**Background**

Supermarket chains lose sales to empty shelves and wrong price labels, and checking by hand is slow. An operator that leases store equipment needs a shelf-scanning robot: it drives along the aisles by itself during opening hours, photographs the shelves and returns to its dock. The operator's staff service it in the store.

**Goals**

- Photograph shelves from 0.2 to 2.0 m above the floor, with the lenses 0.6 to 0.9 m away, without stopping at each bay. Pictures must not depend on the store's lighting.
- Travel at 0.9 m/s or more.
- Work 12 hours on a charge, 3 of them scanning, and be full again within 9 hours.
- From any travel speed, stop short of people and of steps down. Staff must also be able to stop it by hand.
- Let one person push it away when it is dead, and change its battery without taking off body panels.

**Constraints**

- Turn round in a passage 1 m wide and pass a doorway 2.1 m high. Base at most 800 x 600 mm, mass at most 75 kg.
- Smooth indoor floors, with ramps of up to 1 in 15. Drinks get spilt.
- It must not fall over when tilted 10° in any direction. Shoppers lean on the base and tug at its panels, with up to 100 N.
- The dock is already chosen. It has two sprung pins side by side, 30 mm apart and 236 mm above the floor, and gives 8 A.
- 250 robots a year, at a middle price: neither a gadget nor a showpiece.
- The maker is a sheet-metal and machine-assembly shop. Steel moulds the size of body panels can't be paid for at this volume.

**Design reasoning**

**What the aisle asks for**

The robot must be nearly 2 m tall on a base that turns in 1 m, so stability comes first. I plan for 64 kg, or 628 N. The hardest push that the structure can feel is the one that tips it, so that push is the load case for the tower. The drives must climb 1 in 15: 628/15 = 42 N, plus about 13 N of rolling resistance, makes 55 N.

**Turning inside a metre**

Two driven wheels stand on the base's middle line, with casters fore and aft. The front corners then sweep a radius of 409 mm, a circle of about 820 mm. With the driven wheels on the rear casters' line, 220 mm further back, the same base would sweep 605 mm, a circle of 1,210 mm, and fail.

Four casters and two wheels on a rigid frame don't all touch the floor, so one set needs springs. Sprung casters would let the tower lean: 2 mm of sag on one side, over a 356 mm track, moves the top cameras by about 10 mm. So the casters are rigid and each drive hangs on a sprung arm.

At the foot or crest of a 1 in 15 ramp, the floor departs from the casters' line by up to 245/2/15 = 8.2 mm. The arm swings ±4° on a pivot 142 mm from the axle, which gives 9.9 mm each way. Its spring gives about 340 N at a 40 mm lever, or 96 N at the wheel. With about 39 N of drive weight, each tyre presses with 135 N.

**Wheels that carry and pull**

On the ramp each 150 mm wheel needs 55 x 0.075/2 = 2.1 N m. A 100 W brushless motor with a 20:1 planetary gearbox is rated at 4 N m there, with a 12 N m peak, and turns the wheel at 130 rpm, or 1.02 m/s.

The gearbox drives through a key and carries no wheel load. The axle has its own pair of 6004 bearings in a turned aluminium housing, which reaches into the dished hub. The tyre's middle is therefore only 6 mm outside the outer bearing's. If a ridge puts half the robot on one wheel, that bearing sees 314 x 18/12 = 471 N, which is small for a 6004.

The arms are folded 4 mm steel. The chassis is a 3 mm steel tray with flanges, laser cut and bent. Its wheel wells open sideways behind a screwed strap, so that a wheel can be changed without dropping the drive.

**Seeing a whole shelf at once**

One camera on a lift would need a 1.4 m stroke for every picture's width of aisle, and the robot would have to wait for it. Nine fixed cameras photograph the full height in passing. They sit on a slotted rail, on plates that slide and tilt by up to 12°. White light bars flank them from 405 to 1,855 mm, so that the pictures depend less on the store's lighting.

The cameras need a stiff mast. Two 20 x 40 mm extruded aluminium uprights stand on a 10 mm foot plate, bolted to a 6 mm steel deck on four posts. The casters' contact can swivel to within 153 mm of the middle, so a sideways push tips the robot at 628 x 0.153 = 96 N m. That puts about 13 MPa in the uprights at their screw holes. Anti-tip feet, still to come, can raise the moment to 736 x 0.3 = 221 N m at the brief's limits of 75 kg and 600 mm, and the stress to 30 MPa, still little for the alloy.

**A skin that can grow**

Sheet steel 1 mm thick would weigh 7.9 kg/m², much of it high up; 3 mm ABS weighs 3.2. Vacuum forming needs only cheap tools, which suits 250 a year. The tower has two shells that meet on the middle plane, and the base has two side covers, a rear cover and a nose.

ABS outgrows aluminium by about 1.4 mm over the metre between waist and neck for 20 °C of warming. So the shells are fixed at the waist only, and their other lugs have slots with 4 mm of float. The lugs are sintered nylon, since they must follow the skin's curves. Small repeated parts such as the lens rings justify small moulds.

**Finding people, steps and shelves**

A fixed flat scanner sees one plane and misses a pallet fork below it or a table top above it. A nodding one must reverse at each end of its stroke. I roll the scanner steadily about a fore-and-aft axis, inside a slotted drum. The moving parts are about 0.8 kg within 70 mm of the axis, so reaching 60 rpm in 0.1 s takes at most 0.25 N m. A NEMA 17 motor through a 3:1 belt is rated at 0.6 N m. A slip ring carries power and data. Five depth cameras cover what stands above the base.

Three sensors in the frame's front look 30° ahead and meet the floor about 150 mm before the front casters. Stopping from 0.75 m/s in that length needs 1.9 m/s², or 120 N. Braking also takes 47/142 of its own force off the tyres, because the arms' pivots stand 47 mm above the floor. That leaves 270 - 40 = 230 N, so friction of 0.52 is enough. From 1 m/s it would take 1.07, which a shop floor doesn't promise.

The nose is the last guard. It slides 25 mm on two rods and stops the drives after 2 mm.

**Power, dock and spills**

The mean draw is 72 W on patrol plus 90 W during a quarter of the time, or 95 W. Twelve hours take 1,140 Wh. A bought 25.6 V, 50 Ah iron phosphate pack holds 1,280 Wh and, at 11 kg, is useful ballast low in the rear.

Charging contacts, main switch, fuse and brake releases share a steel panel over the pack, behind a locked door. The power board lies under the deck, with a drip roof that leads spills forward past it.

**Leads past moving parts**

Motor, encoder and brake leads pass through grommets with slack for the arms' swing. Most leads to the tower climb through two edged openings in the deck; those of the white light bars rise through the window in the mast's foot. The stop button, bumper sensors and drop sensors have plugs of their own on the power board.

**Building and servicing it**

Drives, deck, lidar and mast are built on the bench. The drives go under the chassis, then come battery tray, power board, bumper and deck. Lidar and mast follow, the shells close round the mast, and the battery slides in. Side covers snap on, then the rear cover, which locks them by the tabs on their rear edges. Two screws behind the door lock the rear cover.

**Check against the brief**

- **Shelf height:** to be tested. With 8 mm lenses at 0.6 m, the top camera needs a sensor 4.7 mm high and the bottom one 5.9 mm, or less if it is tilted down.
- **Light:** to be tested in a dim aisle, at scanning speed.
- **Speed:** met, 1.02 m/s.
- **Run time:** met on paper, with 11% of a new pack to spare. An aged pack will fall short, so it must be replaced once its gauge shows under 1,140/25.6 = 45 Ah.
- **Charging:** met on paper. The docked robot uses 1.9 of the 8 A, so 45 Ah take about 7.4 hours.
- **Stopping for people:** to be tested ahead, missed at the sides and rear. The nose alone protects only from about 0.25 m/s, and that on the level. Down a ramp at 75 kg, with the 71 N of the next point, such a stop takes 75 x 0.25²/(2 x 71) = 0.033 m, more than the nose's 25 mm, so the controller must go slower there. Sides and rear have no touch sensing. Pressure-sensing edges there must stop the drives, and leave the door's swing and the dock's pins free. Their give, and the turning and reversing speeds that it allows, have to be worked out.
- **Steps down:** missed at full speed and in reverse. A stop from 0.75 m/s leaves nothing for reaction time, and the robot has no drop sensors for reversing. Within 2 m of the steps on its map, the controller therefore keeps it to 0.4 m/s and doesn't reverse it. Down a ramp at 75 kg, 736/15 = 49 N comes off the tyres' 120 N, so a stop from 0.4 m/s takes 75 x 0.4²/(2 x 71) = 0.085 m, and the rest of the 150 mm leaves 0.16 s to react. That counts on friction of 0.52; the tyres' grip on a floor wet with a spilt drink has to be measured, and the speed lowered to suit. From 1.02 m/s it takes 75 x 1.02²/(2 x 71) = 0.55 m plus the reaction time. For steps that aren't on the map, further drop sensors must look out over the nose and behind; where they can stand with a clear view has to be worked out. The model below doesn't yet have this list's new parts, which are these sensors, the sensing edges and the anti-tip feet; they hold up its release.
- **Stop by hand:** met, with a latching button on the front shoulder at about 830 mm.
- **Pushing it when dead:** not shown yet. Two pull knobs lift the brakes without power, and rolling then takes 13 N on the level or 55 N up a ramp. The push must also turn both gearmotors through their 20:1 gears; that drag has to be asked of their maker or measured.
- **Battery change:** met. It comes out through the doorway after four screws and its plugs.
- **Turning, doorway and base:** met, at 820 mm, 1,960 mm and, with the door's hinges, 690 x 524 mm. The new edges and feet may add up to 38 mm all round, which makes 766 x 600 mm and a circle of 896 mm.
- **Mass:** 64 kg by estimate without the new parts, to be weighed with them.
- **Ramp:** met, at 2.1 of 4 N m, or 2.4 with ballast to 75 kg, within the arms' travel.
- **Spills:** to be tested. The roof shields the power board's front. The seam between the shells is a gap of 1.5 mm, which would let a drink straight in from above. Foam seals on the right shell's edge close it on the head and shoulders, and a foam ring closes the hole round the stop button; the seam's upright stretches stay open for the fans' air. The foam is only as thick as the gaps, so it may leak where the formed edges stand further apart; the test must show whether it has to be thicker.
- **Tilt:** to be tested. With the centre of mass estimated at 370 mm, it falls at about atan(153/370) = 22°. It rocks earlier, from just past 10° by estimate, because the sprung wheels take load off the casters.
- **Leaning and tugging:** to be tested on the base, missed on the tower, where 100 N tips the robot from 96/100 = 0.96 m up. Anti-tip feet must stand outside the casters, low but clear of the ramps' ends. Against 100 N at the top they need 196/736 = 0.27 m from the middle even with ballast to 75 kg, and more for the lean before they touch; room for that within 600 mm, inside the side edges, has to be worked out. Rubber rests stand just under the covers' tops. For a tug, the nylon cleats that lock the rear cover are the weak spot. Their bending under 100 N, at 4 mm thick, has to be worked out before the test; if it is too much, they must be thicker or of steel.
- **Dock:** met, with contacts 30 mm apart at 236 mm.
- **Price:** not costed; parts, tools and assembly must be, before release. The body panels need no steel moulds.

design.py (build123d, millimetres) builds the pieces and their assembly, and ends with product, the parts list, where each made piece names the folder of its shop programs. Its other words: bodies: what moves as one, the first standing still; joins: how the copies of a body hold; joints: a tree, each at 0 in the pose drawn; stops: copies that meet at the end of a range; couples: gears, screws, belts and cables; rolls: how it runs on the floor; springs: their two ends; cables: drawn only; order: each copy with the way it comes from, and how far; show: about six seconds of the product at work; along: threaded on before the wire is fixed; yearly: how many are made in a year; spec: the ratings, loads, sizes and flows of such a product; drives: what moves each axis; unit: two parts of one bought reducer or screw; tolerances: datums, sizes and fits that matter, by piece. Part 1 of 5:

FILE: design.py
"""Shelf-scanning robot: a two-wheeled base under a camera tower. x is forward, the cameras look to -y."""
import functools
import math

from build123d import *


CUT, KEEP, FREE = Mode.SUBTRACT, Mode.INTERSECT, Mode.PRIVATE
UP = (Align.CENTER, Align.CENTER, Align.MIN)
DOWN = (Align.CENTER, Align.CENTER, Align.MAX)
CLEAR = {2.2: 2.4, 3: 3.4, 4: 4.5, 5: 5.5, 6: 6.6, 8: 9}  # ISO 273 clearance holes
WALL, SEAM, BOND = 3, 1.5, 0.1  # formed walls, gap between covers, bond line

# ---- Tower ----
HEIGHT, TOWER_FOOT, DOME_R = 1960, 250, 337
CREASE_R, HOLLOW_R = 7, 8  # forming radii on outer edges and in hollows
FULLNESS = 2.35  # of the oval sections; 2 would be an ellipse
SKIRT = [  # z, rear, front, half width
    (230, -298, 206, 178), (300, -292, 206, 167), (370, -270, 205, 153), (440, -244, 200, 134),
    (510, -220, 194, 117), (580, -199, 187, 103), (650, -185, 182, 93.5)]
WAIST_X, HEAD_X, TOWER_Y = 181, 192, 90.5
TRUNK = [(z, -x, x, TOWER_Y) for z, x in ((720, WAIST_X), (990, WAIST_X), (1700, HEAD_X), (1970, HEAD_X))]
COLUMN_X, CREASE_Y, COLUMN_CROWN = 108.5, 82, 16.5
SHOULDER_Z, SHOULDER_R, SHOULDER_DROP = 795, 105, 12
CHIN_Z, CHIN_ANGLE, CHIN_RISE, CHIN_R = 1797, 28, 6, 10
RECESS = [(-20, 44, 386, 1856), (-44, 60, 378, 1864), (-68, 73, 369, 1871), (-92, 83, 359, 1876),
          (-116, 90, 348, 1880), (-140, 94, 336, 1883), (-164, 97, 322, 1886), (-188, 100, 306, 1889)]  # y, half width, bottom, top corner
RECESS_ARCH, RECESS_SILL, RECESS_R = 9, 8, 16
RECESS_Y = RECESS[1][0]
LIDAR_Z, MOUTH_X, MOUTH_R, MOUTH_ANGLE, MOUTH_ROOT = 311, 212, 74, 30, 150
NOTCH_H, NOTCH_FLARE, NOTCH_L, NOTCH_R = 25, 25, 120, 5.5
NOTCHES = [(0, 166, 0, 650), (54, 126, -81, 688), (-54, 126, 81, 688)]  # heading, distance, shift, z
EYE_PITCH, EYE_D = 26, 14  # the three apertures of a depth camera
PORTS = [(1822, 0), (1696, 10), (1455, 0), (1178, 0), (1100, 0), (925, 12), (772, 0), (503, 0), (420, 0)]  # z, downward tilt
PORT_D, OVAL_PORT, OVAL_Z, OVAL_H = 44, 925, 903, 104
STRIP_W, STRIP_T, STRIP_Z, RING_D, RING_SEAT = 64, 3, (390, 1858), 54, 50
BAR_X, BAR_W, BAR_L, BAR_MIDDLES = 45, 14, 440, (625, 1110, 1635)  # each light bar is in three lengths
BAR_BOARD, TAPE, LEAD_D = (434, 10), (19, 205, 1.1), 12  # each length lies on two strips of foam tape, and is plugged from behind between them
EAR_W, EAR_R, DIFFUSER_L = 13.8, 0.8, BAR_BOARD[0] - 1  # the board has ears at both ends, and the diffuser stands between them with room to grow
LENS_H, LENS_T, DRAFT = 19, 1.5, 1
LAMP_HOLE, LAMP_RIM, LENS_POST, LED_PITCH, STATUS_H = 15, 1.2, 4.5, 13, 14  # a row of LEDs shines through a slot of overlapping holes behind each lens
STATUS_LEDS = {"Short status board": 4, "Status board": 6, "Long status board": 12}
BROW_Z, BROW_L, BROW_R, NECK_Z, NECK_Y, NECK_L = 1917, 180, 420, 1772, 44, 66
WAIST_Z, WAIST_L, WAIST_HEADING, WAIST_SHIFT, FLANK_L = 759, 90, 51, 79, 180
SEAM_HOLE_D, COLUMN_LUGS, WAIST_LUG, TAIL_LUG, BIB_LUG = 9, (1738, 1255), 722, 400, 430
PLUG_D, PLUGS, CHIN_PLUG = 12, [(1745, -40), (440, -57)], (-125, -60)  # z, y on the rear of the right shell; x, y under the head
BUTTON_D, BUTTON_ANGLE, CHIN_SENSOR_X = 22, 44, 146

# ---- Base covers ----
BASE_REAR, BASE_FRONT, BASE_HALF, BASE_LEAN = -333, 350, 262, 3
REAR_R, FRONT_R, EDGE_R = 100, 72, 20
CLEARANCE, HEM_Z, HEM_ANGLE = 28, 44, 35
TOP_Z, TOP_SLOPE, TOP_R = 304, 10, 3000
TAIL_CREST, END_DRAFT = -150, 1.5  # the rear cover's top falls a little and both end covers narrow, so that they leave their tools
REAR_SEAM, FRONT_SEAM, NOSE_SEAM, BAND_SINK, BAND_R = -223, 248, 278, 12, 14
COVER_TIP = 2  # the side covers are formed and trimmed at this slant, which drafts their tops
BAND_END = NOSE_SEAM - 1  # the side covers come off past the nose
DOOR_W, DOOR_TOP, DOOR_T, DOOR_R = 230, 306, 8, 12
CHARGE_Z, CHARGE_PORT, PORT_STEP, LOCK_Y, LOCK_Z = 236, (60, 42), (96, 62), -96, 166
HINGE_Z, HINGE_L = (70, 241), 40
MARKER, MARKER_RIM, MARKER_T, MARKER_AT = 60, 8, 0.5, (-259, 158)
HOOD_D, HOOD_X, HOOD_L, HOOD_SLOT, HOOD_ROLL = 138, 214, 95, 28, 35
WELL = [(-286, 0), (-275, 63), (-235, 114), (-183, 144), (-84, 167), (5, 168), (106, 150), (143, 132), (173, 105), (196, 73), (216, 55), (243, 42), (262, 26)]  # the opening for skirt and hood
NOSE_NOTCH_R, NOSE_NOTCH, DOOR_LOW = 44, 16, 36
FLOOR = Plane.XZ.offset(-RECESS_Y)  # of the recess: x forward, y up, z toward the shelf

# ---- Chassis ----
BEND_R = {2: 2.5, 3: 4, 4: 5, 5: 6}  # inside radius by sheet thickness
CHASSIS_Z, CHASSIS_T, CHASSIS_LOW = 120, 3, 88
CHASSIS_TOP = CHASSIS_Z + CHASSIS_T
CHASSIS_REAR, CHASSIS_FRONT, CHASSIS_HALF, CHASSIS_CORNER = -305, 281, 234, 31
SIDE_FLANGE_X, FRONT_FLANGE_Y, REAR_FLANGE_Y = (-205, 225), 210, (112, 180)
WHEEL_WELL, STRAP_H, STRAP_X = (80, 158), 24, (92, 122)  # half length and inner edge of a well that is open to the side, where a strap bridges it
GROMMET_D, GROMMETS = 22, [(76, 45), (76, -45), (257, 30)]
CASTERS, CASTER_H, CASTER_D, CASTER_TRAIL = [(x, y) for x in (220, -220) for y in (178, -178)], 105, 75, 25
CASTER_PLATE, CASTER_HOLES = (77, 67), (61, 51)
FOOT_REACH, FOOT_PAD, FOOT_BOSS = 17.85, (36, 24, 2.5), 12  # the reach is from a cover's inner face to the face of its foot
STUD_Z, STUD_COLLAR, STUD_NECK, STUD_BALL, SOCKET_D, SOCKET_LIP = 104, 2.5, 7, 8.2, 13, 1.5  # side and rear covers snap on by ball studs
SIDE_FEET_X, REAR_FEET_Y, NOSE_FEET_Y, NOSE_FEET_Z = (-170, 190), 138, 160, 141
CLEAT_Y, CLEAT_Z, CLEAT_H, CLEAT_T, TAB_Z = 92, 283, 22, 4, 200  # two screws behind the door lock the rear cover, which locks the side covers by their tabs
REST, REST_STUD, PROP_L, PROP_STUD = 15, 10, 185, 16  # rubber buffers just under the covers' tops take the weight of a leaning hand
DECK_RESTS, PROPS = [(180, 118), (180, -118)], [(x, side * y) for side in (1, -1) for x, y in ((-200, 175), (-275, 185))]

# ---- Drive wheels and suspension ----
WHEEL_D, WHEEL_W, TRACK, RIM_D, RIM_T, WEB_T, RATIO = 150, 40, 420, 130, 5, 16, 20
AXLE_Z = WHEEL_D / 2
ARM_T, ARM_Y, ARM_LOW, ARM_TOP, ARM_SWING = 4, (84, 164), 30, 61, 4
PIVOT_X, PIVOT_Z = 142, 47  # long and low, so that only a third of a wheel's pull comes back as lift
PIVOT_D, BUSH_D, BUSH_FLANGE, PIVOT_PLAY, PIVOT_EYE, PIVOT_W, PIVOT_HOLES = 12, 14, 1, 0.3, 13, 36, (18, 36)
ARM_MID = sum(ARM_Y) / 2
PIVOT_SPAN = ARM_Y[1] - ARM_Y[0] + 2 * (BUSH_FLANGE + PIVOT_PLAY)
STOP_REACH, STOP_GAP, DROOP_Y, PAD_D, PAD_H, POST_D = 40, 2.8, 105, 20, 5, 16  # the droop stop stands inboard, clear of the front caster's swing
SPRING_L = CHASSIS_Z - ARM_LOW - ARM_T
SPRING = dict(wire=4, outer=32, active_coils=8, free_length=109, fitted_length=SPRING_L)  # 340 N, which with the drive's weight gives 135 N at the wheel
BEARING_BORE, BEARING_D, BEARING_W = 20, 42, 12  # 6004
HOUSING_D, HOUSING_L, HOUSING_LIP, LIP_D, FLANGE_D, FLANGE_T, FLANGE_PCD = 54, 48, 2, 36, 82, 8, 70
BEARING_Z = HOUSING_L - HOUSING_LIP - 2 * BEARING_W
CLIP_D, CLIP_T, CLIP_GROOVE = 44.5, 1.75, 1.85  # DIN 472, 42 mm
SHOULDER_D, SLEEVE_Z, GEAR_SHAFT_D, GEAR_KEY, GEAR_SHAFT_END = 26, 4, 12, 4, 19
GEAR_KEYWAY = GEAR_KEY + 0.06  # a sliding fit, near D10 of DIN 6885: the axle slips over the gearbox's key
HUB_END = TRACK / 2 + WHEEL_W / 2 - ARM_Y[1]
KEY_W, KEY_L, KEY_SEAT, KEY_HUB = 6, 12, 3.5, 2.8  # DIN 6885 on a 20 mm shaft
KEY_Z = HUB_END - WEB_T / 2
GEARBOX_D, GEARBOX_SQUARE, GEARBOX_L, MOTOR_L, BRAKE_L, ENCODER_L = 57, 60, 58, 54, 26, 14
BRAKE_D, LEVER_R, LEVER_T, LEVER_SWING, LUG_Y = 52, 38, 3, 25, (22, 26)  # the brake's release lever, and the lugs for its cable's sheath

# ---- Bumper ----
ROD_Y, ROD_Z, ROD_D, ROD_L, ROD_THREAD, GUIDE_L, GUIDE_HOLES = 88, CHASSIS_TOP + 13, 10, 130, 14, 35, (21, 28)
BUMP, BUFFER, BUFFER_Y = 25, (20, 15), 160
BEAM_X = CHASSIS_FRONT + BUFFER[1] + BUMP
BEAM_T, BEAM_HALF, BEAM_Z, BEAM_GAP = 3, 176, (56, 166), 1
BEAM_WINDOW = (40, 22, 5)  # width, height and corner radius: the beam passes over the middle drop sensor while the buffers give
GUIDE_X, SEAT_WASHER = (BEAM_X - ROD_L, 237), (24, 10.5, 2)  # the rear faces of a rod's two bushing blocks
SPRING_SEAT = GUIDE_X[1] + GUIDE_L + SEAT_WASHER[2]
BUMP_SPRING = dict(wire=1.1, outer=14.5, active_coils=11, free_length=64, fitted_length=BEAM_X - SPRING_SEAT)
FLAG, FLAG_T, FLAG_GAP, BUMP_SENSOR_Y, BUMP_SENSOR_NOSE = (52, 18), 3, 2, 120, 20  # a sensor sees its flag only while the nose is out, and loses it after 2 mm
DROP_Y, DROP_Z, DROP_LOOK = (-190, 0, 190), 100, 30  # the drop sensors look so many degrees ahead, under the nose's hem

# ---- Battery, rear panel and deck ----
BATTERY_X, BATTERY_HALF, BATTERY_Z, BAY_HALF = (-294, -52), 95, (52, 202), 101
BAY_END, BAY_NOTCH = -44, (-28, 50)  # the brakes' release cables rise through the notch
GRIP, GRIP_Z, GRIP_BAR = (38, 110, 64), 126, 14  # the pack's recessed handle
BAY_FLANGE, BAY_SCREWS = 126, [(x, y) for x in (-240, -150, -75) for y in (116, -116)]
CLAMP_Y, CLAMP_Z, SWITCH_L, FUSE_L = 60, (38, 72), 30, 40
BATTERY_PLUG, SOCKET_Z, SOCKET_DEEP, XT90, POLE_PITCH = (-278, -20), 172, 10, (11, 22, 30), 11  # the plug stands in a notch of the pack, behind the door
PANEL_X, PANEL_T, PANEL_HALF, PANEL_Z = -302, 3, 116, (208, CLEAT_Z + CLEAT_H / 2)
CHEEK_X, CHEEK_TOP, CHEEK_TOE = (-294, -260), TOWER_FOOT - 4, 138
PANEL_FEET = [(x, y) for x in (-286, -268) for y in (130, -130)]
CHARGE_BLOCK, CONTACT_Y, CONTACT_D, CHARGE_SCREW_Y, SWITCH_Y, SWITCH_D, FUSE_D = (88, 44, 10), 15, 18, 37, 62, 20, 16
RELEASE_Y, RELEASE_D, RELEASE_L, RELEASE_PULL, COLLAR_D, COLLAR_L = 93, 16, 36, 16, 15.5, 7
DECK_Z, DECK_T, DECK_X, DECK_HALF = 238, 6, (-200, 205), 155
DECK_TOP = DECK_Z + DECK_T
POSTS = [(x, y) for x in (168, -105) for y in (140, -140)]
FANS, FAN, FAN_HOLES, FILTER_T = [(-34, 112), (34, 112)], 60, 50, 3  # they blow filtered air up the tower, and it leaves by the shells' seam
CONVERTERS, CONVERTER_EARS, IMU_AT = [(-160, 44), (-160, -44)], 64, (0, -90)
FUSES_AT, FUSES, FUSE_EARS = (-85, -95), (56, 30, 24), 66
ROOF_X, ROOF_HALF, ROOF_T, ROOF_FALL, ROOF_SCREWS = (170, 208, 268), 72, 2, 20, [(180, 58), (180, -58)]  # rear edge, knee and drip edge
DRIVER_AT, DRIVER_HOLES, SPEAKER_AT, SPEAKER_HOLES = (14, 0), (70, 128), (-5, -115), 42
POWER_AT, POWER_BOARD, POWER_T, POWER_HOLES, STANDOFF = (168, 0), (164, 124), 2.4, (154, 114), 12
POWER_PLUGS = {  # sockets on the power board
    "battery": (-71, 28), "drives": (-71, -32), "charger": (-64, 54), "pack": (29, 55), "pack data": (42, 56), "computer": (57, 56),
    "navigation": (-1, 37), "imaging": (31, 30), "network": (31, 19), "roll": (-62, -55), "stop": (-48, -55), "left brake": (-34, -55), "right brake": (-20, -55), "index": (-7, -55),
    "white 1": (6, -55), "white 2": (15, -55), "blue 1": (26, -55), "blue 2": (35, -55),
    "left bumper": (76, 36), "drop 3": (76, 18), "drop 2": (76, 0), "drop 1": (76, -18), "right bumper": (76, -36)}

# ---- Mast ----
MAST_Y, FOOT_T, FOOT_PLATE, MAST_BOLTS, DOWELS, MAST_WINDOW = 10, 10, (236, 124), (160, 100), [(-45, -38), (45, 58)], (110, 50)
MAST_Z = DECK_TOP + FOOT_T
UPRIGHT, UPRIGHT_X, UPRIGHT_TOP = (20, 40), 78, 1810
CHAMBER_W, CHAMBER_H, CHAMBER_Y = (8, 14), 8, 9  # two hollows; web and end walls take M5 threads, the narrow one's sides M4
UPRIGHT_FACE, MAST_BACK = UPRIGHT_X + UPRIGHT[0] / 2, MAST_Y + UPRIGHT[1] / 2
GUSSET_T, GUSSET_H, GUSSET_W, GUSSET_TOE, GUSSET_SCREWS, GUSSET_BOLTS = 4, 118, 104, 29, (26, 64, 102), (19, 35)
CAMERA, CAMERA_L, CAMERA_HOLES, OPTIC_L, OPTIC_Y = 29, 30, 16, 30, -36
C_MOUNT, C_MOUNT_L, CAMERA_HOLE_Z = 25.4, 4, 5.5  # C-mount, 1-32 UN
RAIL, RAIL_Z, SLOT, SLOT_LIP, SLOT_DEEP, SLOT_WIDE = 20, (385, 1885), 6.2, 1.8, 6.6, 11
RAIL_X, RAIL_Y = CAMERA / 2 + 2 + RAIL / 2, MAST_BACK - RAIL / 2
TILT_RISE, TILT_R, TILT_RANGE = 26, 22, 12  # a camera tilts about one screw and is locked by a second, in a slot
RIBS, RIB_H, RIB_FLANGE, RIB_SCREW, ANTENNA_X = (850, 1020, 1340, 1600, 1782), 56, 20, 12, 56
TRAY_Z, TRAY_SCREWS, TRAY_RAIL_SCREWS = (280, 632), (304, 456, 604), (410, 537)
COMPUTER, COMPUTERS, COMPUTER_HOLES = (117, 112, 48), (346, 474), (95, 80)
SWITCH_BOX, SWITCH_Z, SWITCH_HOLES = (140, 68, 28), 580, (110, 40)
DEPTH_CAMERA, EYE_Z, EYE_BACK, DEPTH_HOLES = (80, 30, 16), 17.5, 6, 20
SHELF_Z, SHELF_SCREWS = NOTCHES[0][3] + EYE_Z, (690, 704)
CHIN_BACK, CHIN_SCREWS, BUTTON_BACK, BUTTON_T, BUTTON_SCREWS = 9, (1778, 1794), 7, 5, (882, 896)
TONGUE, LUG_DEEP = 6, COLUMN_X - UPRIGHT_FACE
STAY_T, STAY_W, STAY_Z, STAY_SCREWS = 3, 24, {"Waist": 744, "Tail": 415, "Bib": 450}, (16, 30)  # steel stays tie the lower seam screws to the uprights
LUG_FLOAT, BOARD_T = 4, 1.6  # the shells hang at the waist; at the other lugs they may grow and shrink

# ---- Lidar roll ----
LIDAR_WALL, LIDAR_T, MOTOR_FACE, MOTOR_T = 163, 5, 137.5, 3
MOTOR_WALL = MOTOR_FACE + MOTOR_T
SPINDLE_X, SPINDLE_FLANGE, SPINDLE_BORE, SPINDLE_PCD = (142, 218), (50, 5), 12.5, 38
LIDAR_FEET, MOTOR_FEET = [(188, -36), (188, 36)], [(127, -30), (127, 50)]
PULLEY_X, PULLEY_D, BELT_W, BELT_T, MOTOR_Y = 144, (37.7, 12.2), 6, 1.3, 89.1  # GT2, 60 and 20 teeth, 260 long
INDEX_R, INDEX_D, INDEX_L, INDEX_PIN, INDEX_GAP = 52, 8, 60, (6.4, 5), 1  # a sensor sees a screw's head on the scanner's disc once a turn: its clinch nut's hole, its height
NEMA, NEMA_HOLES, NEMA_L, NEMA_SHAFT = 42, 31, 40, 21  # NEMA 17
SLIP_D, SLIP_PCD, SLIP_FLANGE, SLIP_SHAFT, SLIP_END = 22, 35, 2.4, 7.8, 148
SCANNER, SCANNER_X, SCAN_H, SCANNER_HOLES = 50, 272, 47.4, 40
HOOD_WALL, HOOD_EDGE, HOOD_DRAFT, SLOT_X, HOOD_SEAT, HOOD_HOLES = 2.5, 10, 1, 232, 130, (116, 20)
HOOD_CORNER, HOOD_WINDOW, WINDOW_R, SHUT_OFF = HOOD_WALL / 2, SCANNER + 4, 2, 4  # corners are rounded, and the window's edges lean where the mould's halves shut on each other

# ======== Outer shapes ========
def tan(degrees):
    return math.tan(math.radians(degrees))


def cos(degrees):
    return math.cos(math.radians(degrees))


def sin(degrees):
    return math.sin(math.radians(degrees))


def oval(z, rear, front, half):
    """A level section of the tower."""
    reach = [(abs(cos(t)) ** FULLNESS + abs(sin(t)) ** FULLNESS) ** (-1 / FULLNESS) for t in range(0, 361, 15)]
    points = [Vector((front + rear) / 2 + (front - rear) / 2 * r * cos(15 * k), half * r * sin(15 * k), z) for k, r in enumerate(reach)]
    across = Vector(0, half * math.radians(15), 0)
    return Face(Wire([Edge.make_spline(points, [across, across], parameters=list(range(len(points))), scale=False)]))


@functools.cache
def skirt_rows(depth):
    """Close, even rows on smooth curves through the skirt's, upright at the waist, so much under the surface."""
    rows = SKIRT + TRUNK[:1]
    step = rows[1][0] - rows[0][0]
    slopes = [[(b - a) / (2 if k else 1) for a, b in zip(rows[max(k - 1, 0)], rows[k + 1])] for k in range(len(SKIRT))] + [[step, 0, 0, 0]]
    out = []
    for k, t in [(k, n / 3) for k in range(len(SKIRT)) for n in range(3)] + [(len(SKIRT) - 1, 1)]:
        ends = list(zip(rows[k], rows[k + 1], slopes[k], slopes[k + 1]))
        row = [a + p * t + (3 * (b - a) - 2 * p - q) * t ** 2 + (2 * (a - b) + p + q) * t ** 3 for a, b, p, q in ends]
        lean = [(p + 2 * (3 * (b - a) - 2 * p - q) * t + 3 * (2 * (a - b) + p + q) * t ** 2) / step for a, b, p, q in ends]
        out.append([v + way * depth * math.hypot(1, m) for v, m, way in zip(row, lean, (0, 1, -1, -1))])
    return out


def scoop_section(y, depth):
    """The hollow between shoulder and head, cut along the tower at y."""
    share = (y / CREASE_Y) ** 2
    deep = depth * math.hypot(1, 2 * COLUMN_CROWN * y / CREASE_Y ** 2)
    x = COLUMN_X - COLUMN_CROWN * share - deep
    low = SHOULDER_Z - SHOULDER_DROP * share - deep
    high = CHIN_Z + CHIN_RISE * share + deep * (1 / cos(CHIN_ANGLE) - tan(CHIN_ANGLE))
    with BuildSketch(Plane.XZ.offset(-y)) as section:
        Polygon((x, low), (x + 170, low), (x + 170, high + 170 * tan(CHIN_ANGLE)), (x, high), align=None)
        lower, upper = section.vertices().group_by(Axis.X)[0].sort_by(Axis.Y)
        fillet(lower, SHOULDER_R + deep)
        fillet(section.vertices().sort_by_distance(upper)[0], CHIN_R + deep)
    return section.sketch.face()


def recess_section(k, depth):
    """The camera recess seen from the shelf: an arched top and a sill that falls with the base."""
    y, half, low, high = RECESS[k]
    a, b = RECESS[max(k - 1, 0)], RECESS[min(k + 1, len(RECESS) - 1)]
    wider, lower, higher = (depth * math.hypot(1, (b[i] - a[i]) / (b[0] - a[0])) for i in (1, 2, 3))
    half, low, high = half + wider, low - lower, high + higher * (1 - 1.5 * RECESS_ARCH / half)
    with BuildSketch(Plane.XZ.offset(-y)) as section:
        with BuildLine():
            fall = half * tan(RECESS_SILL)
            Polyline((-half, high), (-half, low + fall), (half, low - fall), (half, high))
            ThreePointArc((half, high), (0, RECESS[k][3] + RECESS_ARCH + higher), (-half, high))
        make_face()
        fillet(section.vertices(), RECESS_R + 0.8 * depth)
    return section.sketch.face()


def notch_plane(heading, distance, shift, z):
    """On the floor of a sensor notch: x along it, y up, z outward."""
    out, along = Vector(cos(heading), sin(heading), 0), Vector(-sin(heading), cos(heading), 0)
    return Plane(out * distance + along * shift + Vector(0, 0, z), x_dir=along, z_dir=out)


def creases(shape, where):
    """The edges, among those whose middle lies there, at which two faces meet at an angle."""
    sides = {}
    for face in shape.faces():
        for edge in face.edges():
            sides.setdefault(edge, []).append(face)
    return [edge for edge, faces in sides.items()
            if len(faces) == 2 and where(edge @ 0.5) and faces[0].normal_at(edge @ 0.5).get_angle(faces[1].normal_at(edge @ 0.5)) > 8]


@functools.cache
def tower_body(depth=0):
    """Skirt, column and head as one solid, so far under the outer surface."""
    with BuildPart() as scoop:
        loft([scoop_section(y, depth) for y in (-100, 0, 100)])
    with BuildPart() as trunk:
        loft([oval(z, rear + depth, front - depth, half - depth) for z, rear, front, half in TRUNK], ruled=True)
        with BuildSketch(Plane.XZ):
            with Locations((0, HEIGHT - DOME_R)):
                Circle(DOME_R - depth)
                Rectangle(2 * (DOME_R - depth), HEIGHT - DOME_R, align=(Align.CENTER, Align.MAX))
            split(bisect_by=Plane.YZ)
        revolve(axis=Axis.Z, mode=KEEP)
        add([scoop.part, scoop.part.mirror(Plane.YZ)], mode=CUT)
        fillet(creases(trunk.part, lambda p: p.Z > WAIST_Z), CREASE_R - depth)
    with BuildPart() as body:
        loft([oval(*row) for row in skirt_rows(depth)])
        add(trunk.part)
        past = 12 + depth
        with Locations(Plane.YZ.offset(MOUTH_ROOT) * Pos(0, LIDAR_Z)):
            mouth = MOUTH_R - depth / cos(MOUTH_ANGLE)
            Cone(mouth + (MOUTH_X - MOUTH_ROOT) * tan(MOUTH_ANGLE), mouth - past * tan(MOUTH_ANGLE), MOUTH_X - MOUTH_ROOT + past, align=UP, rotation=(0, 0, -90))
        fillet(creases(body.part, lambda p: MOUTH_ROOT + 2 < p.X < MOUTH_X and SKIRT[0][0] + 1 < p.Z < BIB_LUG), HOLLOW_R + depth)
        for notch in NOTCHES:
            floor = notch_plane(*notch)
            with BuildSketch(Plane(floor.origin, x_dir=floor.z_dir, z_dir=floor.x_dir * -1)) as section:
                flare = NOTCH_H / 2 + 22 * tan(NOTCH_FLARE)
                Polygon((0, -NOTCH_H / 2), (22, -flare), (22, flare), (0, NOTCH_H / 2), align=None)
                fillet(section.vertices().group_by(Axis.X)[0], NOTCH_R)
                if depth:
                    offset(amount=depth)
            extrude(amount=NOTCH_L / 2, both=True, mode=CUT)
        fillet(creases(body.part, lambda p: BIB_LUG < p.Z < WAIST_Z), NOTCH_R - depth)
    return body.part


@functools.cache
def recess_body(depth=0):
    with BuildPart() as recess:
        loft([recess_section(k, depth) for k in range(len(RECESS))])
        split(bisect_by=FLOOR.offset(-depth))
        fillet(recess.faces().sort_by(Axis.Y)[-1].edges(), HOLLOW_R + depth)
    return recess.part


def slab(x=(-2000, 2000), y=(-2000, 2000), z=(-2000, 2500)):
    """A plain block between these limits."""
    return Solid.make_box(x[1] - x[0], y[1] - y[0], z[1] - z[0], Plane((x[0], y[0], z[0])))


def side_of(side, start=SEAM / 2):
    return tuple(sorted((side * start, side * 400)))


@functools.cache
def half_tower(side, depth=0, start=SEAM / 2):
    """The left (1) or right (-1) half of the tower's body; the right one has the recess."""
    with BuildPart() as half:
        add(tower_body(depth))
        add(slab(y=side_of(side, start)), mode=KEEP)
        if side < 0:
            add(recess_body(depth), mode=CUT)
            fillet(creases(half.part, lambda p: p.Y < RECESS_Y and abs(p.X) < RECESS[-1][1] and p.Z > TOWER_FOOT), CREASE_R - depth)
    return half.part


def crown(tail=False):
    """Centre and radius of the base's top; that of the rear cover meets the other at the seam."""
    centre = Vector(-TOP_R * sin(TOP_SLOPE), 0, TOP_Z - TOP_R * cos(TOP_SLOPE))
    if not tail:
        return centre, TOP_R
    return Vector(TAIL_CREST, 0, centre.Z), math.sqrt(TOP_R ** 2 - (REAR_SEAM - centre.X) ** 2 + (REAR_SEAM - TAIL_CREST) ** 2)


def top_height(x, y):
    centre, radius = crown(x < REAR_SEAM)
    return centre.Z + math.sqrt(radius ** 2 - (x - centre.X) ** 2 - y ** 2)


@functools.cache
def base_body(depth=0, end=0):
    """The base as one solid, so far under the outer surface: leaning sides, a crowned top that falls to the front, a tucked hem. end is 1 for the nose and -1 for the rear cover."""
    rise = depth * (1 / cos(HEM_ANGLE) - 1 / cos(BASE_LEAN)) / (tan(HEM_ANGLE) + tan(BASE_LEAN))
    less = depth / cos(BASE_LEAN) + rise * tan(BASE_LEAN)
    with BuildPart() as body:
        with BuildSketch(Plane.XY.offset(HEM_Z + rise)) as plan:
            if end:
                half = [(x, BASE_HALF - less - end * (x - (NOSE_SEAM if end > 0 else REAR_SEAM)) * tan(END_DRAFT)) for x in (BASE_FRONT - less, BASE_REAR + less)]
                Polygon(*half, *[(x, -y) for x, y in reversed(half)], align=None)
            else:
                with Locations(((BASE_FRONT + BASE_REAR) / 2, 0)):
                    Rectangle(BASE_FRONT - BASE_REAR - 2 * less, 2 * (BASE_HALF - less))
            fillet(plan.vertices().group_by(Axis.X)[0], REAR_R - less)
            fillet(plan.vertices().group_by(Axis.X)[-1], FRONT_R - less)
        extrude(plan.sketch, 340, taper=BASE_LEAN)
        extrude(plan.sketch, 32, dir=(0, 0, -1), taper=HEM_ANGLE)
        centre, radius = crown(end < 0)
        with Locations(centre):
            Sphere(radius - depth, rotation=(0, 90, 0), mode=KEEP)
        fillet(body.faces().filter_by(GeomType.SPHERE)[0].edges(), EDGE_R - depth)
        fillet(body.edges().filter_by_position(Axis.Z, HEM_Z + rise - 0.01, HEM_Z + rise + 0.01), EDGE_R - depth)
    return body.part


@functools.cache
def flank_body(depth=0):
    """The base with its front sunk, where the nose slides over it."""
    with BuildPart() as body:
        add(base_body(depth))
        add(slab(x=(-400, FRONT_SEAM - depth)), mode=KEEP)
        fillet(body.faces().sort_by(Axis.X)[-1].edges().filter_by(lambda e: (e @ 0.5).Z > CLEARANCE / 2 + depth), BAND_R - depth)
        add(base_body(depth + BAND_SINK))
        add(slab(z=(CLEARANCE - 6, 500)), mode=KEEP)
        fillet(creases(body.part, lambda p: FRONT_SEAM - BAND_R < p.X < FRONT_SEAM and p.Z > CLEARANCE - 5), HOLLOW_R + depth)
    return body.part


def outside(point):
    """Less than 0 inside the tower's ovals and scoops, more than 0 outside."""
    rows = skirt_rows(0) + TRUNK[1:]
    a, b = next((a, b) for a, b in zip(rows, rows[1:]) if b[0] > point.Z)
    z, rear, front, half = (u + (v - u) * (point.Z - a[0]) / (b[0] - a[0]) for u, v in zip(a, b))
    value = (abs((2 * point.X - front - rear) / (front - rear)) ** FULLNESS + abs(point.Y / half) ** FULLNESS) ** (1 / FULLNESS) - 1
    if SHOULDER_Z + SHOULDER_R < z < CHIN_Z:
        return max(value, (abs(point.X) + COLUMN_CROWN * (point.Y / CREASE_Y) ** 2) / COLUMN_X - 1)
    return value


def reach_skin(start, way):
    near, far = 0, 400
    while far - near > 1e-4:
        middle = (near + far) / 2
        near, far = (near, middle) if outside(start + way * middle) > 0 else (middle, far)
    return start + way * near


def on_skin(inside, heading, square=False):
    """The place on the tower that lies out from this point: z outward (along the heading, or square to the skin), x level."""
    way = Vector(cos(heading), sin(heading), 0)
    point = reach_skin(Vector(inside), way)
    if square:
        way = Vector(*(outside(point + Vector(d)) - outside(point - Vector(d)) for d in ((5, 0, 0), (0, 5, 0), (0, 0, 5))))
    return Plane(point, x_dir=Vector(0, 0, 1).cross(way), z_dir=way)


def under_head(x, y):
    """The place on the underside of the head's overhang: z outward."""
    rise = (CHIN_RISE + COLUMN_CROWN * tan(CHIN_ANGLE)) / CREASE_Y ** 2
    return Plane((x, y, CHIN_Z + rise * y ** 2 + (abs(x) - COLUMN_X) * tan(CHIN_ANGLE)), z_dir=(math.copysign(tan(CHIN_ANGLE), x), 2 * rise * y, -1))


def turned(plane):
    """The same place on the other end and side of the tower."""
    return Plane(Rot(0, 0, 180) * plane.location)


def flipped(plane, z):
    """The same place on the other side of the seam, upside down about the height z."""
    return Plane(Pos(0, 0, 2 * z) * Rot(180, 0, 0) * plane.location)


def four(plane):
    """Front left, front right, rear right, rear left."""
    pair = [plane, flipped(plane, plane.origin.Z)]
    return pair + [turned(p) for p in pair]


# Places on the tower's skin
BROW = on_skin((0, 0, BROW_Z), 90)
FLANK = on_skin((0, 0, WAIST_Z), 90)
NECK = on_skin((0, NECK_Y, NECK_Z), 0, square=True)
WAIST = on_skin(notch_plane(WAIST_HEADING, 60, -WAIST_SHIFT, WAIST_Z).origin, WAIST_HEADING)
LENSES = {"Brow lens": [BROW, turned(BROW)], "Flank lens": [FLANK], "Neck lens": four(NECK), "Waist lens": four(WAIST)}
LAMPS = {  # length, radius of its arch, its board, and how deep that lies
    "Brow lens": (BROW_L, BROW_R, "Long status board", 12), "Flank lens": (FLANK_L, 0, "Long status board", 12),
    "Neck lens": (NECK_L, 0, "Short status board", 9), "Waist lens": (WAIST_L, 0, "Status board", 12)}
COLUMN_SEAM, WAIST_SEAM = (Plane((x, 0, z), x_dir=(0, 1, 0), z_dir=(1, 0, 0)) for x, z in ((COLUMN_X, COLUMN_LUGS[0]), (WAIST_X, WAIST_LUG)))
SEAMS = {"Column": [p for z in COLUMN_LUGS for front in [Plane(Pos(0, 0, z - COLUMN_LUGS[0]) * COLUMN_SEAM.location)] for p in (front, turned(flipped(front, z)))],
         "Waist": [WAIST_SEAM, turned(flipped(WAIST_SEAM, WAIST_SEAM.origin.Z))],
         "Tail": [Plane(on_skin((0, 0, TAIL_LUG), 180, square=True).location * Rot(0, 0, 180))],
         "Bib": [on_skin((0, 0, BIB_LUG), 0, square=True)]}
CHIN = Plane((CHIN_SENSOR_X, 0, CHIN_Z + (CHIN_SENSOR_X - COLUMN_X) * tan(CHIN_ANGLE)), x_dir=(0, 1, 0), z_dir=(sin(CHIN_ANGLE), 0, -cos(CHIN_ANGLE)))
CHINS = [CHIN, turned(CHIN)]
WAIST_EYES = [notch_plane(*notch) for notch in NOTCHES]
BUTTON = Plane((COLUMN_X + SHOULDER_R * (1 - cos(BUTTON_ANGLE)), 0, SHOULDER_Z + SHOULDER_R * (1 - sin(BUTTON_ANGLE))), x_dir=(0, 1, 0), z_dir=(cos(BUTTON_ANGLE), 0, sin(BUTTON_ANGLE)))
PLUG_SEATS = [on_skin((0, y, z), 180, square=True) for z, y in PLUGS] + [under_head(*CHIN_PLUG)]
REAR_FACE = Plane((BASE_REAR - HEM_Z * tan(BASE_LEAN), 0, 0), x_dir=(0, -1, 0), z_dir=(-cos(BASE_LEAN), 0, sin(BASE_LEAN)))  # x to the right, y up, z outward


def sag(arch, x):
    return arch - math.sqrt(arch ** 2 - x ** 2) if arch else 0


def lamp_outline(name):
    length, arch, board, deep = LAMPS[name]
    end = (length - LENS_H) / 2
    with BuildSketch() as shape:
        if arch:
            SlotArc(Edge.make_three_point_arc((-end, -sag(arch, end)), (0, 0), (end, -sag(arch, end))), LENS_H)
        else:
            SlotCenterToCenter(2 * end, LENS_H)
    return shape.sketch


def led_row(board):
    count = STATUS_LEDS[board]
    return [(k - (count - 1) / 2) * LED_PITCH for k in range(count)]


def lamp_holes(name):
    """Behind a lens, one for each LED."""
    length, arch, board, deep = LAMPS[name]
    return [(x, -sag(arch, x)) for x in led_row(board)]


def shell_holes(side):
    """The holes of one tower shell: where each lies on the skin, and its diameter."""
    found = [(place.location, SEAM_HOLE_D) for place in sum(SEAMS.values(), [])]
    found += [(place.location * Pos(k * EYE_PITCH, 0), EYE_D) for place in CHINS + WAIST_EYES for k in (-1, 0, 1)]
    found += [(BUTTON.location, BUTTON_D + 2)] + [(place.location, PLUG_D) for place in PLUG_SEATS]
    found += [(FLOOR.location * Pos(0, z), PORT_D) for z, tilt in PORTS]
    found += [(FLOOR.location * Pos(x, z), LEAD_D) for x in (-BAR_X, BAR_X) for z in BAR_MIDDLES]
    found += [(Plane(reach_skin(place.from_local_coords((x, y, -45)), place.z_dir), place.x_dir, place.z_dir).location, LAMP_HOLE)
              for name, places in LENSES.items() for place in places for x, y in lamp_holes(name)]
    return [(place, d) for place, d in found if place.position.Y * side > -SEAM]


def tower_shell(side):
    with BuildPart() as shell:
        add(half_tower(side))
        add(slab(x=(-400, MOUTH_X), z=(TOWER_FOOT, HEIGHT + 10)), mode=KEEP)
        add(half_tower(side, WALL, SEAM / 6), mode=CUT)
        add([Solid.make_cylinder(d / 2, 14, Plane(place * Pos(0, 0, -9))) for place, d in shell_holes(side)], mode=CUT)
    return shell.part


def make_left_shell():
    return tower_shell(1)


def make_right_shell():
    return tower_shell(-1)


def well_edge(side):
    return Edge.make_spline([Vector(x, side * y) for x, y in WELL], [Vector(0, side), Vector(0.7, -0.7 * side)], scale=False)


@functools.cache
def well():
    """The opening in the base's top for the skirt and the lidar hood."""
    with BuildSketch() as opening:
        with BuildLine():
            add([well_edge(1), well_edge(-1)])
            x, y = WELL[-1]
            Polyline((x, y), (BAND_END + 5, y), (BAND_END + 5, -y), (x, -y))
        make_face()
    return opening.sketch


@functools.cache
def make_right_cover():
    with BuildPart() as cover:
        add(flank_body())
        add(slab(x=(REAR_SEAM + SEAM / 2, BAND_END), y=side_of(-1)), mode=KEEP)
        split(bisect_by=Plane((0, (HEM_Z - CLEARANCE) * tan(HEM_ANGLE) - BASE_HALF, CLEARANCE), z_dir=(0, sin(COVER_TIP), cos(COVER_TIP))))
        add(flank_body(WALL), mode=CUT)
        extrude(well().moved(Pos(0, 0, 150)), 300, dir=(0, 0, 1), mode=CUT)
    return cover.part


def make_left_cover():
    with BuildPart() as cover:
        add(make_right_cover())
        mirror(about=Plane.XZ, mode=Mode.REPLACE)
    return cover.part


def door_outline(gap=0, low=DOOR_LOW):
    """In the plane of the rear face."""
    with BuildSketch() as outline:
        with Locations((0, DOOR_TOP + gap)):
            Rectangle(DOOR_W + 2 * gap, DOOR_TOP + gap - low, align=(Align.CENTER, Align.MAX))
        fillet(outline.vertices().group_by(Axis.Y)[-1], DOOR_R + gap)
    return outline.sketch


def make_rear_cover():
    with BuildPart() as cover:
        add(base_body(0, -1))
        add(slab(x=(-400, REAR_SEAM - SEAM / 2), z=(CLEARANCE, 500)), mode=KEEP)
        add(base_body(WALL, -1), mode=CUT)
        extrude(well().moved(Pos(0, 0, 290)), 100, dir=(0, 0, 1), mode=CUT)
        extrude(REAR_FACE * door_outline(SEAM, 0), 24, both=True, mode=CUT)
    return cover.part


def make_nose():
    with BuildPart() as nose:
        add(base_body(0, 1))
        add(slab(x=(NOSE_SEAM, 400), z=(CLEARANCE, 500)), mode=KEEP)
        add(base_body(WALL, 1), mode=CUT)
        with Locations((NOSE_SEAM + NOSE_NOTCH - NOSE_NOTCH_R, 0, 200)):
            Cylinder(NOSE_NOTCH_R, 100, align=UP, mode=CUT)
    return nose.part


# ======== Helpers for features ========
def grid(x, y):
    """The four corners of a hole pattern."""
    return [(i * x / 2, j * y / 2) for i in (1, -1) for j in (1, -1)]


def ring_of(diameter, angles):
    return [(diameter / 2 * cos(a), diameter / 2 * sin(a)) for a in angles]


def about(centres, points):
    return [(cx + x, cy + y) for cx, cy in centres for x, y in points]


def drill(plane, points, diameter, depth):
    """Holes in the piece in hand, down from these points of a plane."""
    with Locations([plane.location * Pos(*point) for point in points]):
        Cylinder(diameter / 2, depth, align=DOWN, mode=CUT)


def level(z):
    return Plane.XY.offset(z)


def across(x):
    """The plane at x that looks forward; its own x and y are the robot's y and z."""
    return Plane.YZ.offset(x)


def along(y):
    """The plane at y that looks to the right; its own x and y are the robot's x and z."""
    return Plane.XZ.offset(-y)


def bent(plane, points, t):
    """The section of a bent sheet, from the corners of its middle line."""
    with BuildSketch(plane) as section:
        with BuildLine():
            FilletPolyline(*points, radius=BEND_R[t] + t / 2)
        trace(line_width=t)
    return section.sketch


def outline(plane, points, radius=0):
    with BuildSketch(plane) as shape:
        Polygon(*points, align=None)
        if radius:
            fillet(shape.vertices(), radius)
    return shape.sketch


def half_section(points):
    """A turned piece's section, as (diameter, z)."""
    return outline(Plane.XZ, [(d / 2, z) for d, z in points])


def sleeve(outer, inner, low, high):
    with BuildPart() as ring:
        with BuildSketch(level(low)):
            Circle(outer / 2)
            Circle(inner / 2, mode=CUT)
        extrude(amount=high - low)
    return ring.part


def seen_from(place, shape):
    """A shape of the robot in the coordinates of a place."""
    return shape.moved(place.location.inverse())


# ======== Pieces on the tower's skin ========
def lens_bed(place, length, rise=0):
    """All that lies under a lens: the skin's curve at that place, with the bond line and so much more on it."""
    spots = [place.to_local_coords(reach_skin(place.from_local_coords((x, 0, -45)), place.z_dir)) for x in [(k / 8 - 0.5) * (length + 4) for k in range(9)]]
    curve = [(p.X, p.Z + BOND + rise) for p in spots]
    with BuildPart() as bed:
        with BuildSketch(Plane.XZ):
            with BuildLine():
                Spline(curve)
                Polyline(curve[-1], (length, curve[-1][1]), (length, -80), (-length, -80), (-length, curve[0][1]), curve[0])
            make_face()
        extrude(amount=3 * LENS_H, both=True)
    return bed.part


def status_holes(board):
    """The two screws of a status board, each between two LEDs."""
    return [(way * LED_PITCH * (STATUS_LEDS[board] // 3), 0) for way in (-1, 1)]


def board_seat(name):
    """The LED side of a lens's board, seen from the lens."""
    length, arch, board, deep = LAMPS[name]
    return Pos(0, -sag(arch, status_holes(board)[1][0]), -deep)


def status_lens(name):
    """A light lens that lies on the skin: two collars locate it in the ends of the shell's slot, through which two posts carry its board."""
    place, (length, arch, board, deep) = LENSES[name][0], LAMPS[name]
    flare = deep * tan(DRAFT / 2)
    with BuildPart() as legs:
        with BuildSketch():
            with Locations(lamp_holes(name)[0], lamp_holes(name)[-1]):
                Circle(LAMP_HOLE / 2 - 0.3)
                Circle(LAMP_HOLE / 2 - 0.3 - LAMP_RIM, mode=CUT)
        extrude(amount=2 * deep, both=True)
        add(lens_bed(place, length, -2), mode=CUT)
        with Locations([board_seat(name) * Pos(x, y) for x, y in status_holes(board)]):
            Cone(LENS_POST / 2 - flare, LENS_POST / 2 + 2 * flare, 2 * deep, align=UP)
            Cone(0.9, 0.9 - 2.4 * flare, 2 * deep, align=UP, mode=CUT)
        add(lens_bed(place, length, LENS_T / 2), mode=KEEP)
    with BuildPart() as lens:
        extrude(lamp_outline(name), 30, both=True)
        add(lens_bed(place, length, LENS_T), mode=KEEP)
        add(lens_bed(place, length), mode=CUT)
        add(legs.part)
    return lens.part


def make_brow_lens():
    return status_lens("Brow lens")


def make_flank_lens():
    return status_lens("Flank lens")


def make_neck_lens():
    return status_lens("Neck lens")


def make_waist_lens():
    return status_lens("Waist lens")


def seam_lug(seam, side):
    """Bonded inside a shell, in a jig that stands for the mast. The left one's tongue lies under the right one's, behind the hole in the seam."""
    place, low = SEAMS[seam][0], -LUG_DEEP + (TONGUE if side < 0 else 0)
    with BuildPart() as lug:
        add(slab(x=sorted((side * 11, side * 32)), y=(-11, 11), z=(-LUG_DEEP, 0)))
        add(seen_from(place, tower_body(WALL)).moved(Pos(0, 0, -BOND)), mode=KEEP)
        add(slab(x=sorted((side * 12, -side * 8)), y=(-8, 8), z=(low, low + TONGUE)))
        with BuildSketch(level(low)):
            if seam == "Waist":
                Circle(CLEAR[4] / 2)
            else:
                SlotCenterToCenter(LUG_FLOAT, CLEAR[4], rotation=90)
        extrude(amount=TONGUE, mode=CUT)
    return lug.part


def make_column_lug_left():
    return seam_lug("Column", 1)


def make_column_lug_right():
    return seam_lug("Column", -1)


def make_waist_lug_left():
    return seam_lug("Waist", 1)


def make_waist_lug_right():
    return seam_lug("Waist", -1)


def make_tail_lug_left():
    return seam_lug("Tail", 1)


def make_tail_lug_right():
    return seam_lug("Tail", -1)


def make_bib_lug_left():
    return seam_lug("Bib", 1)


def make_bib_lug_right():
    return seam_lug("Bib", -1)


SEALS = {"Head seal": 1.1, "Shoulder seal": 0.3, "Upper button seal": 0.2, "Lower button seal": 0.1}  # grams
HEAD_SEAL_Z, SHOULDER_SEAL_Z = 1850, 790  # their lower ends; below them the seam stays open for air


def make_head_seal():
    """Flat foam that fills the seam over the head, flush with the shells."""
    with BuildPart() as seal:
        for depth, mode in ((0, Mode.ADD), (WALL, CUT)):
            with BuildSketch(Plane.XZ) as section:
                with Locations((0, HEIGHT - DOME_R)):
                    Circle(DOME_R - depth)
                with Locations((0, HEAD_SEAL_Z - depth)):
                    Rectangle(2 * (HEAD_X - depth), DOME_R, align=(Align.CENTER, Align.MIN), mode=KEEP)
                fillet(section.vertices().sort_by(Axis.Y)[-2:], CREASE_R - depth)
            extrude(amount=SEAM / 2, both=True, mode=mode)
    return seal.part


def shoulder_seal(reach=None):
    """The same on a shoulder, drawn at the front; with reach, only the part between these x, clear of the stop button's hole."""
    top = SHOULDER_Z + SHOULDER_R
    with BuildPart() as seal:
        for depth, mode in ((0, Mode.ADD), (WALL, CUT)):
            edge, low = WAIST_X - depth, SHOULDER_SEAL_Z - depth
            with BuildSketch(Plane.XZ) as section:
                Polygon((0, low), (edge, low), (edge, top), (0, top), align=None)
                with Locations((COLUMN_X + SHOULDER_R, top)):
                    Circle(SHOULDER_R + depth, mode=CUT)
                fillet(section.vertices().group_by(Axis.X)[-1].sort_by(Axis.Y)[-1], CREASE_R - depth)
            extrude(amount=SEAM / 2, both=True, mode=mode)
        if reach:
            add(slab(x=reach), mode=KEEP)
            drill(BUTTON.offset(5), [(0, 0)], BUTTON_D + 2, 14)
    return seal.part


def make_shoulder_seal():
    return shoulder_seal()


def make_upper_button_seal():
    return shoulder_seal((0, BUTTON.origin.X))


def make_lower_button_seal():
    return shoulder_seal((BUTTON.origin.X, 400))


EYES, WAIST_EYE_D = [(k * EYE_PITCH, 0) for k in (-1, 0, 1)], 11


def make_head_bezel():
    with BuildPart() as bezel:
        with BuildSketch(level(-6)):
            RectangleRounded(94, 36, 4)
        extrude(amount=11, taper=8)
        add(seen_from(CHIN, tower_body()).moved(Pos(0, 0, BOND)), mode=CUT)
        with BuildSketch(level(3)):
            SlotOverall(2 * EYE_PITCH + 24, 22)
        extrude(amount=4, mode=CUT)
        drill(level(3), EYES, EYE_D, 12)
    return bezel.part


def make_waist_bezel():
    with BuildPart() as bezel:
        with BuildSketch(level(BOND)):
            SlotOverall(2 * EYE_PITCH + 19, 17)
        extrude(amount=1.5)
        with Locations([(x, y, BOND + 1.5) for x, y in EYES]):
            Cone(7.5, 6.5, 1.2, align=UP)
        drill(level(4), EYES, WAIST_EYE_D, 4)
    return bezel.part


def make_camera_strip():
    with BuildPart() as strip:
        with BuildSketch():
            with Locations((0, sum(STRIP_Z) / 2)):
                RectangleRounded(STRIP_W, STRIP_Z[1] - STRIP_Z[0], 8)
            with Locations([(0, z) for z, tilt in PORTS if z != OVAL_PORT]):
                Circle(RING_SEAT / 2, mode=CUT)
            with Locations((0, OVAL_Z)):
                SlotOverall(OVAL_H, RING_SEAT, rotation=90, mode=CUT)
        extrude(amount=STRIP_T)
    return strip.part


RING_THROAT = -1.3


def make_lens_ring():
    with BuildPart() as ring:
        revolve(half_section([(40, 0.2 - STRIP_T), (RING_SEAT - 0.4, 0.2 - STRIP_T), (RING_SEAT - 0.4, 0), (RING_D, 0), (RING_D, 1.2), (RING_D - 1, 1.7), (46, 1.7), (40, RING_THROAT)]), Axis.Z)
    return ring.part


def make_oval_ring():
    with BuildPart() as ring:
        for width, low, high in ((RING_SEAT - 0.6, 0.2 - STRIP_T, 0), (RING_D, 0, 1.7)):
            with BuildSketch(level(low)):
                SlotOverall(OVAL_H - RING_SEAT + width, width, rotation=90)
            extrude(amount=high - low)
        with BuildSketch(level(1.7)):
            SlotOverall(OVAL_H - RING_SEAT + 47, 47, rotation=90)
        extrude(amount=1.7 - RING_THROAT, dir=(0, 0, -1), taper=20, mode=CUT)
        drill(level(0), [(0, OVAL_PORT - OVAL_Z)], 40, 4)
    return ring.part


BAR_BED, BEAD = 1.6, 0.6  # the diffuser's beads snap under the rail's lips
LIP = [(7.1, 5.6), (7.1, 4.4), (7.7, 4.2), (7.7, BAR_BED)]
RAIL_SECTION = [(-12, 0), (9.2, 0), (9.2, 5), (32, 35), (30.7, 36), *LIP, *[(-x, y) for x, y in reversed(LIP)], (-9.2, 5.6), (-9.2, 3), (-12, 3)]


def make_light_rail():
    """Heat sink and channel of a light bar; its wing lines the side of the recess as a reflector."""
    with BuildPart() as rail:
        extrude(outline(Plane.XY, RAIL_SECTION), BAR_L / 2, both=True)
        drill(along(0), [(0, 0)], LEAD_D, BAR_BED)
    return rail.part


def make_diffuser():
    with BuildPart() as diffuser:
        with BuildSketch():
            SlotOverall(24, BAR_W, rotation=90)
            SlotOverall(24 - 2.4, BAR_W - 2.4, rotation=90, mode=CUT)
            split(bisect_by=Plane.ZX)
            root, tip = BAR_W / 2, LIP[0][0] + BEAD
            add([outline(Plane.XY, [(way * x, y) for x, y in ((root, 0), (tip, 1.6), (tip, 2.55), (root, 2.8))[::way]]) for way in (1, -1)])
        extrude(amount=DIFFUSER_L / 2, both=True)
    return diffuser.part


def make_plug():
    with BuildPart() as plug:
        revolve(half_section([(0, 0.6), (PLUG_D - 3, 0.6), (PLUG_D - 3, -5), (PLUG_D - 0.4, -5), (PLUG_D + 0.2, -4), (PLUG_D + 0.2, 0.4), (PLUG_D + 2.5, 0.4), (PLUG_D + 2, 1.4), (0, 1.8)]), Axis.Z)
    return plug.part


# ======== Pieces on the base's skin ========
def make_marker():
    """The white rim of a docking marker, cut from film; its printed code is left off."""
    with BuildPart() as marker:
        with BuildSketch():
            RectangleRounded(MARKER, MARKER, 1)
            RectangleRounded(MARKER - 2 * MARKER_RIM, MARKER - 2 * MARKER_RIM, 1, mode=CUT)
        extrude(amount=MARKER_T)
    return marker.part


FOOT_FACE = Plane(Pos(0, 0, BOND - FOOT_REACH) * Rot(BASE_LEAN, 0, 0))


def foot_hole():
    """Tapered, for a heat-set insert."""
    return Solid.make_cone(2.96, 2.8, FOOT_REACH - FOOT_PAD[2] - 0.5, Plane.XY.reverse())


def make_cover_foot():
    """Bonded inside a cover, in a jig that stands for the chassis. z is its stud's or screw's axis, y is up."""
    width, height, thick = FOOT_PAD
    root = FOOT_REACH - thick / 2
    with BuildPart() as foot:
        with BuildSketch(FOOT_FACE):
            RectangleRounded(width, height, 4)
        extrude(amount=thick, taper=BASE_LEAN + 2 * DRAFT)
        Cone(FOOT_BOSS / 2 + root * tan(DRAFT), FOOT_BOSS / 2, root, align=DOWN)
        for span, turn in ((width - 4, 0), (height - 4, 90)):
            for z, long, wide in ((-root, span, 1.9), (-2, FOOT_BOSS - 2, 1.3)):
                with BuildSketch(level(z)):
                    Rectangle(long, wide, rotation=turn)
            loft()
        fillet(next(face for face in foot.faces() if face.inner_wires()).inner_wires()[0].edges(), 0.8)
        add(foot_hole(), mode=CUT)
    return foot.part


def make_cover_tab():
    """Bonded inside a side cover; it reaches behind the rear cover's edge."""
    with BuildPart() as tab:
        extrude(outline(Plane.XZ, [(2, -BOND), (34, -BOND), (34, -3), (8, -7), (-14, -7), (-14, -3), (-10, -1), (2, -1)]), 20, both=True)
    return tab.part

@functools.cache
def make_left_cleat():
    """Bonded inside the rear cover, and screwed to the rear panel through the open door."""
    edge, face = DOOR_W / 2 + 4, PANEL_X - CLEAT_T
    plan = [(PANEL_X, CLEAT_Y - 10), (PANEL_X, edge + 7), (PANEL_X - 11, edge + 33), (BASE_REAR, edge + 33), (BASE_REAR, edge), (face - 3, edge), (face, edge - 7), (face, CLEAT_Y - 10)]
    with BuildPart() as cleat:
        extrude(outline(level(CLEAT_Z), plan), CLEAT_H / 2, both=True)
        split(bisect_by=REAR_FACE.offset(-WALL - BOND), keep=Keep.BOTTOM)
        drill(across(PANEL_X), [(CLEAT_Y, CLEAT_Z)], CLEAR[5], CLEAT_T)
    return cleat.part


def make_right_cleat():
    with BuildPart() as cleat:
        add(make_left_cleat())
        mirror(about=Plane.XZ, mode=Mode.REPLACE)
    return cleat.part


HINGE_X, LEAF_X, HINGE_PIN = -DOOR_W / 2 + 0.25, 12, 3.5  # the pin stands so far outside the rear face
DOOR_HINGE_SCREWS = [(HINGE_X + LEAF_X, z + k * 12) for z in HINGE_Z for k in (-1, 1)]
LOCK_D, LOCK_FLATS, PORT_R, DISH_DEEP, DISH_R, STEP_R = 19, 16, 4, 1.5, 12, 10  # cam lock, 19 x 16 double D
DISH = [(-78, 176), (78, 176), (56, 274), (-56, 274)]


def make_door():
    with BuildPart() as door:
        extrude(door_outline(), -DOOR_T)
        add(slab(x=(-DOOR_W, HINGE_X + 1.75)), mode=CUT)
        extrude(outline(Plane.XY, DISH, DISH_R), DISH_DEEP, dir=(0, 0, -1), mode=CUT)
        with BuildSketch():
            with Locations((0, CHARGE_Z)):
                RectangleRounded(*PORT_STEP, STEP_R)
        extrude(amount=-2 * DISH_DEEP, mode=CUT)
        with BuildSketch() as openings:
            with Locations((-LOCK_Y, LOCK_Z)):
                Circle(LOCK_D / 2 + 0.2)
                Rectangle(LOCK_FLATS + 0.4, 2 * LOCK_D, mode=KEEP)
            with Locations((0, CHARGE_Z)):
                Rectangle(*CHARGE_PORT)
            fillet(openings.vertices(), PORT_R)
        extrude(amount=-DOOR_T, mode=CUT)
        drill(level(5 - DOOR_T), DOOR_HINGE_SCREWS, 4, 5)
    return door.part


def make_hinge_block():
    """Bonded inside the rear cover, flush with the door's inner face."""
    with BuildPart() as block:
        with BuildSketch(level(-DOOR_T)):
            with Locations((-LEAF_X - 2, 0)):
                RectangleRounded(22, HINGE_L, 2)
        extrude(amount=DOOR_T - WALL - BOND)
        drill(level(0), [(-LEAF_X, -12), (-LEAF_X, 12)], 4, DOOR_T)
    return block.part


KEEPER_T = 6


def make_keeper():
    """Bonded inside the rear cover: the door shuts on it, and the lock's cam turns behind it."""
    with BuildPart() as keeper:
        edge, deep = DOOR_W / 2, -DOOR_T - KEEPER_T
        extrude(outline(Plane.XZ, [(edge - 5, -DOOR_T), (edge + 2, -DOOR_T), (edge + 2, -WALL - BOND), (edge + 34, -WALL - BOND), (edge + 34, -7), (edge + 16, deep), (edge - 5, deep)]), 10, both=True)
    return keeper.part


HOOD_FRONT, HOOD_BOSS, HOOD_SCREWS = HOOD_X + HOOD_L, SPINDLE_X[1] + 2, grid(*HOOD_HOLES)


def hood_drum(depth=0):
    with BuildPart() as drum:
        with Locations(across(HOOD_X)):
            flare = HOOD_L / 2 * tan(HOOD_DRAFT)
            Cone(HOOD_D / 2 + flare - depth, HOOD_D / 2 - flare - depth, HOOD_L - depth, align=UP)
        fillet(drum.faces().sort_by(Axis.X)[-1].edges(), HOOD_EDGE - depth)
    return drum.part


def hood_slot(depth=0):
    half, flare = HOOD_SLOT / 2 + depth, (HOOD_FRONT - SLOT_X) / 2 * tan(HOOD_DRAFT)
    with BuildPart() as slot:
        with BuildSketch(Plane.XZ) as section:
            Polygon((SLOT_X - depth, flare - half), (HOOD_FRONT + 1, -flare - half), (HOOD_FRONT + 1, half + flare), (SLOT_X - depth, half - flare), align=None)
            fillet(section.vertices().group_by(Axis.X)[0], HOOD_CORNER + depth)
        extrude(amount=HOOD_D, both=True)
    return slot.part


def hood_body(depth=0):
    """The slotted drum, so far under the outer surface; the wall runs evenly round the slot's lips."""
    with BuildPart() as body:
        add(hood_drum(depth))
        add(hood_slot(depth), mode=CUT)
        fillet(creases(body.part, lambda p: p.X > HOOD_X + 1), HOOD_CORNER + HOOD_WALL - depth)
    return body.part


def hood_room():
    """The inside of the hood, with the window through which the scanner's head stands in the slot."""
    with BuildPart() as room:
        add(hood_body(HOOD_WALL))
        with BuildSketch() as window:
            front, half = SCANNER_X + SCANNER / 2 + 2, HOOD_WINDOW / 2
            root = half + (front - HOOD_X) * tan(SHUT_OFF)
            Polygon((HOOD_X, -root), (front, -half), (front, half), (HOOD_X, root), align=None)
            fillet(window.vertices().group_by(Axis.X)[-1], WINDOW_R)
        extrude(amount=HOOD_SLOT, both=True)
        with Locations([across(HOOD_BOSS).location * Pos(*point) for point in HOOD_SCREWS]):
            Cone(4, 4 + (SLOT_X - HOOD_BOSS) * tan(DRAFT), SLOT_X - HOOD_BOSS, align=UP, mode=CUT)
            Cylinder(2, SLOT_X - HOOD_WALL - HOOD_BOSS, align=UP)
    return room.part
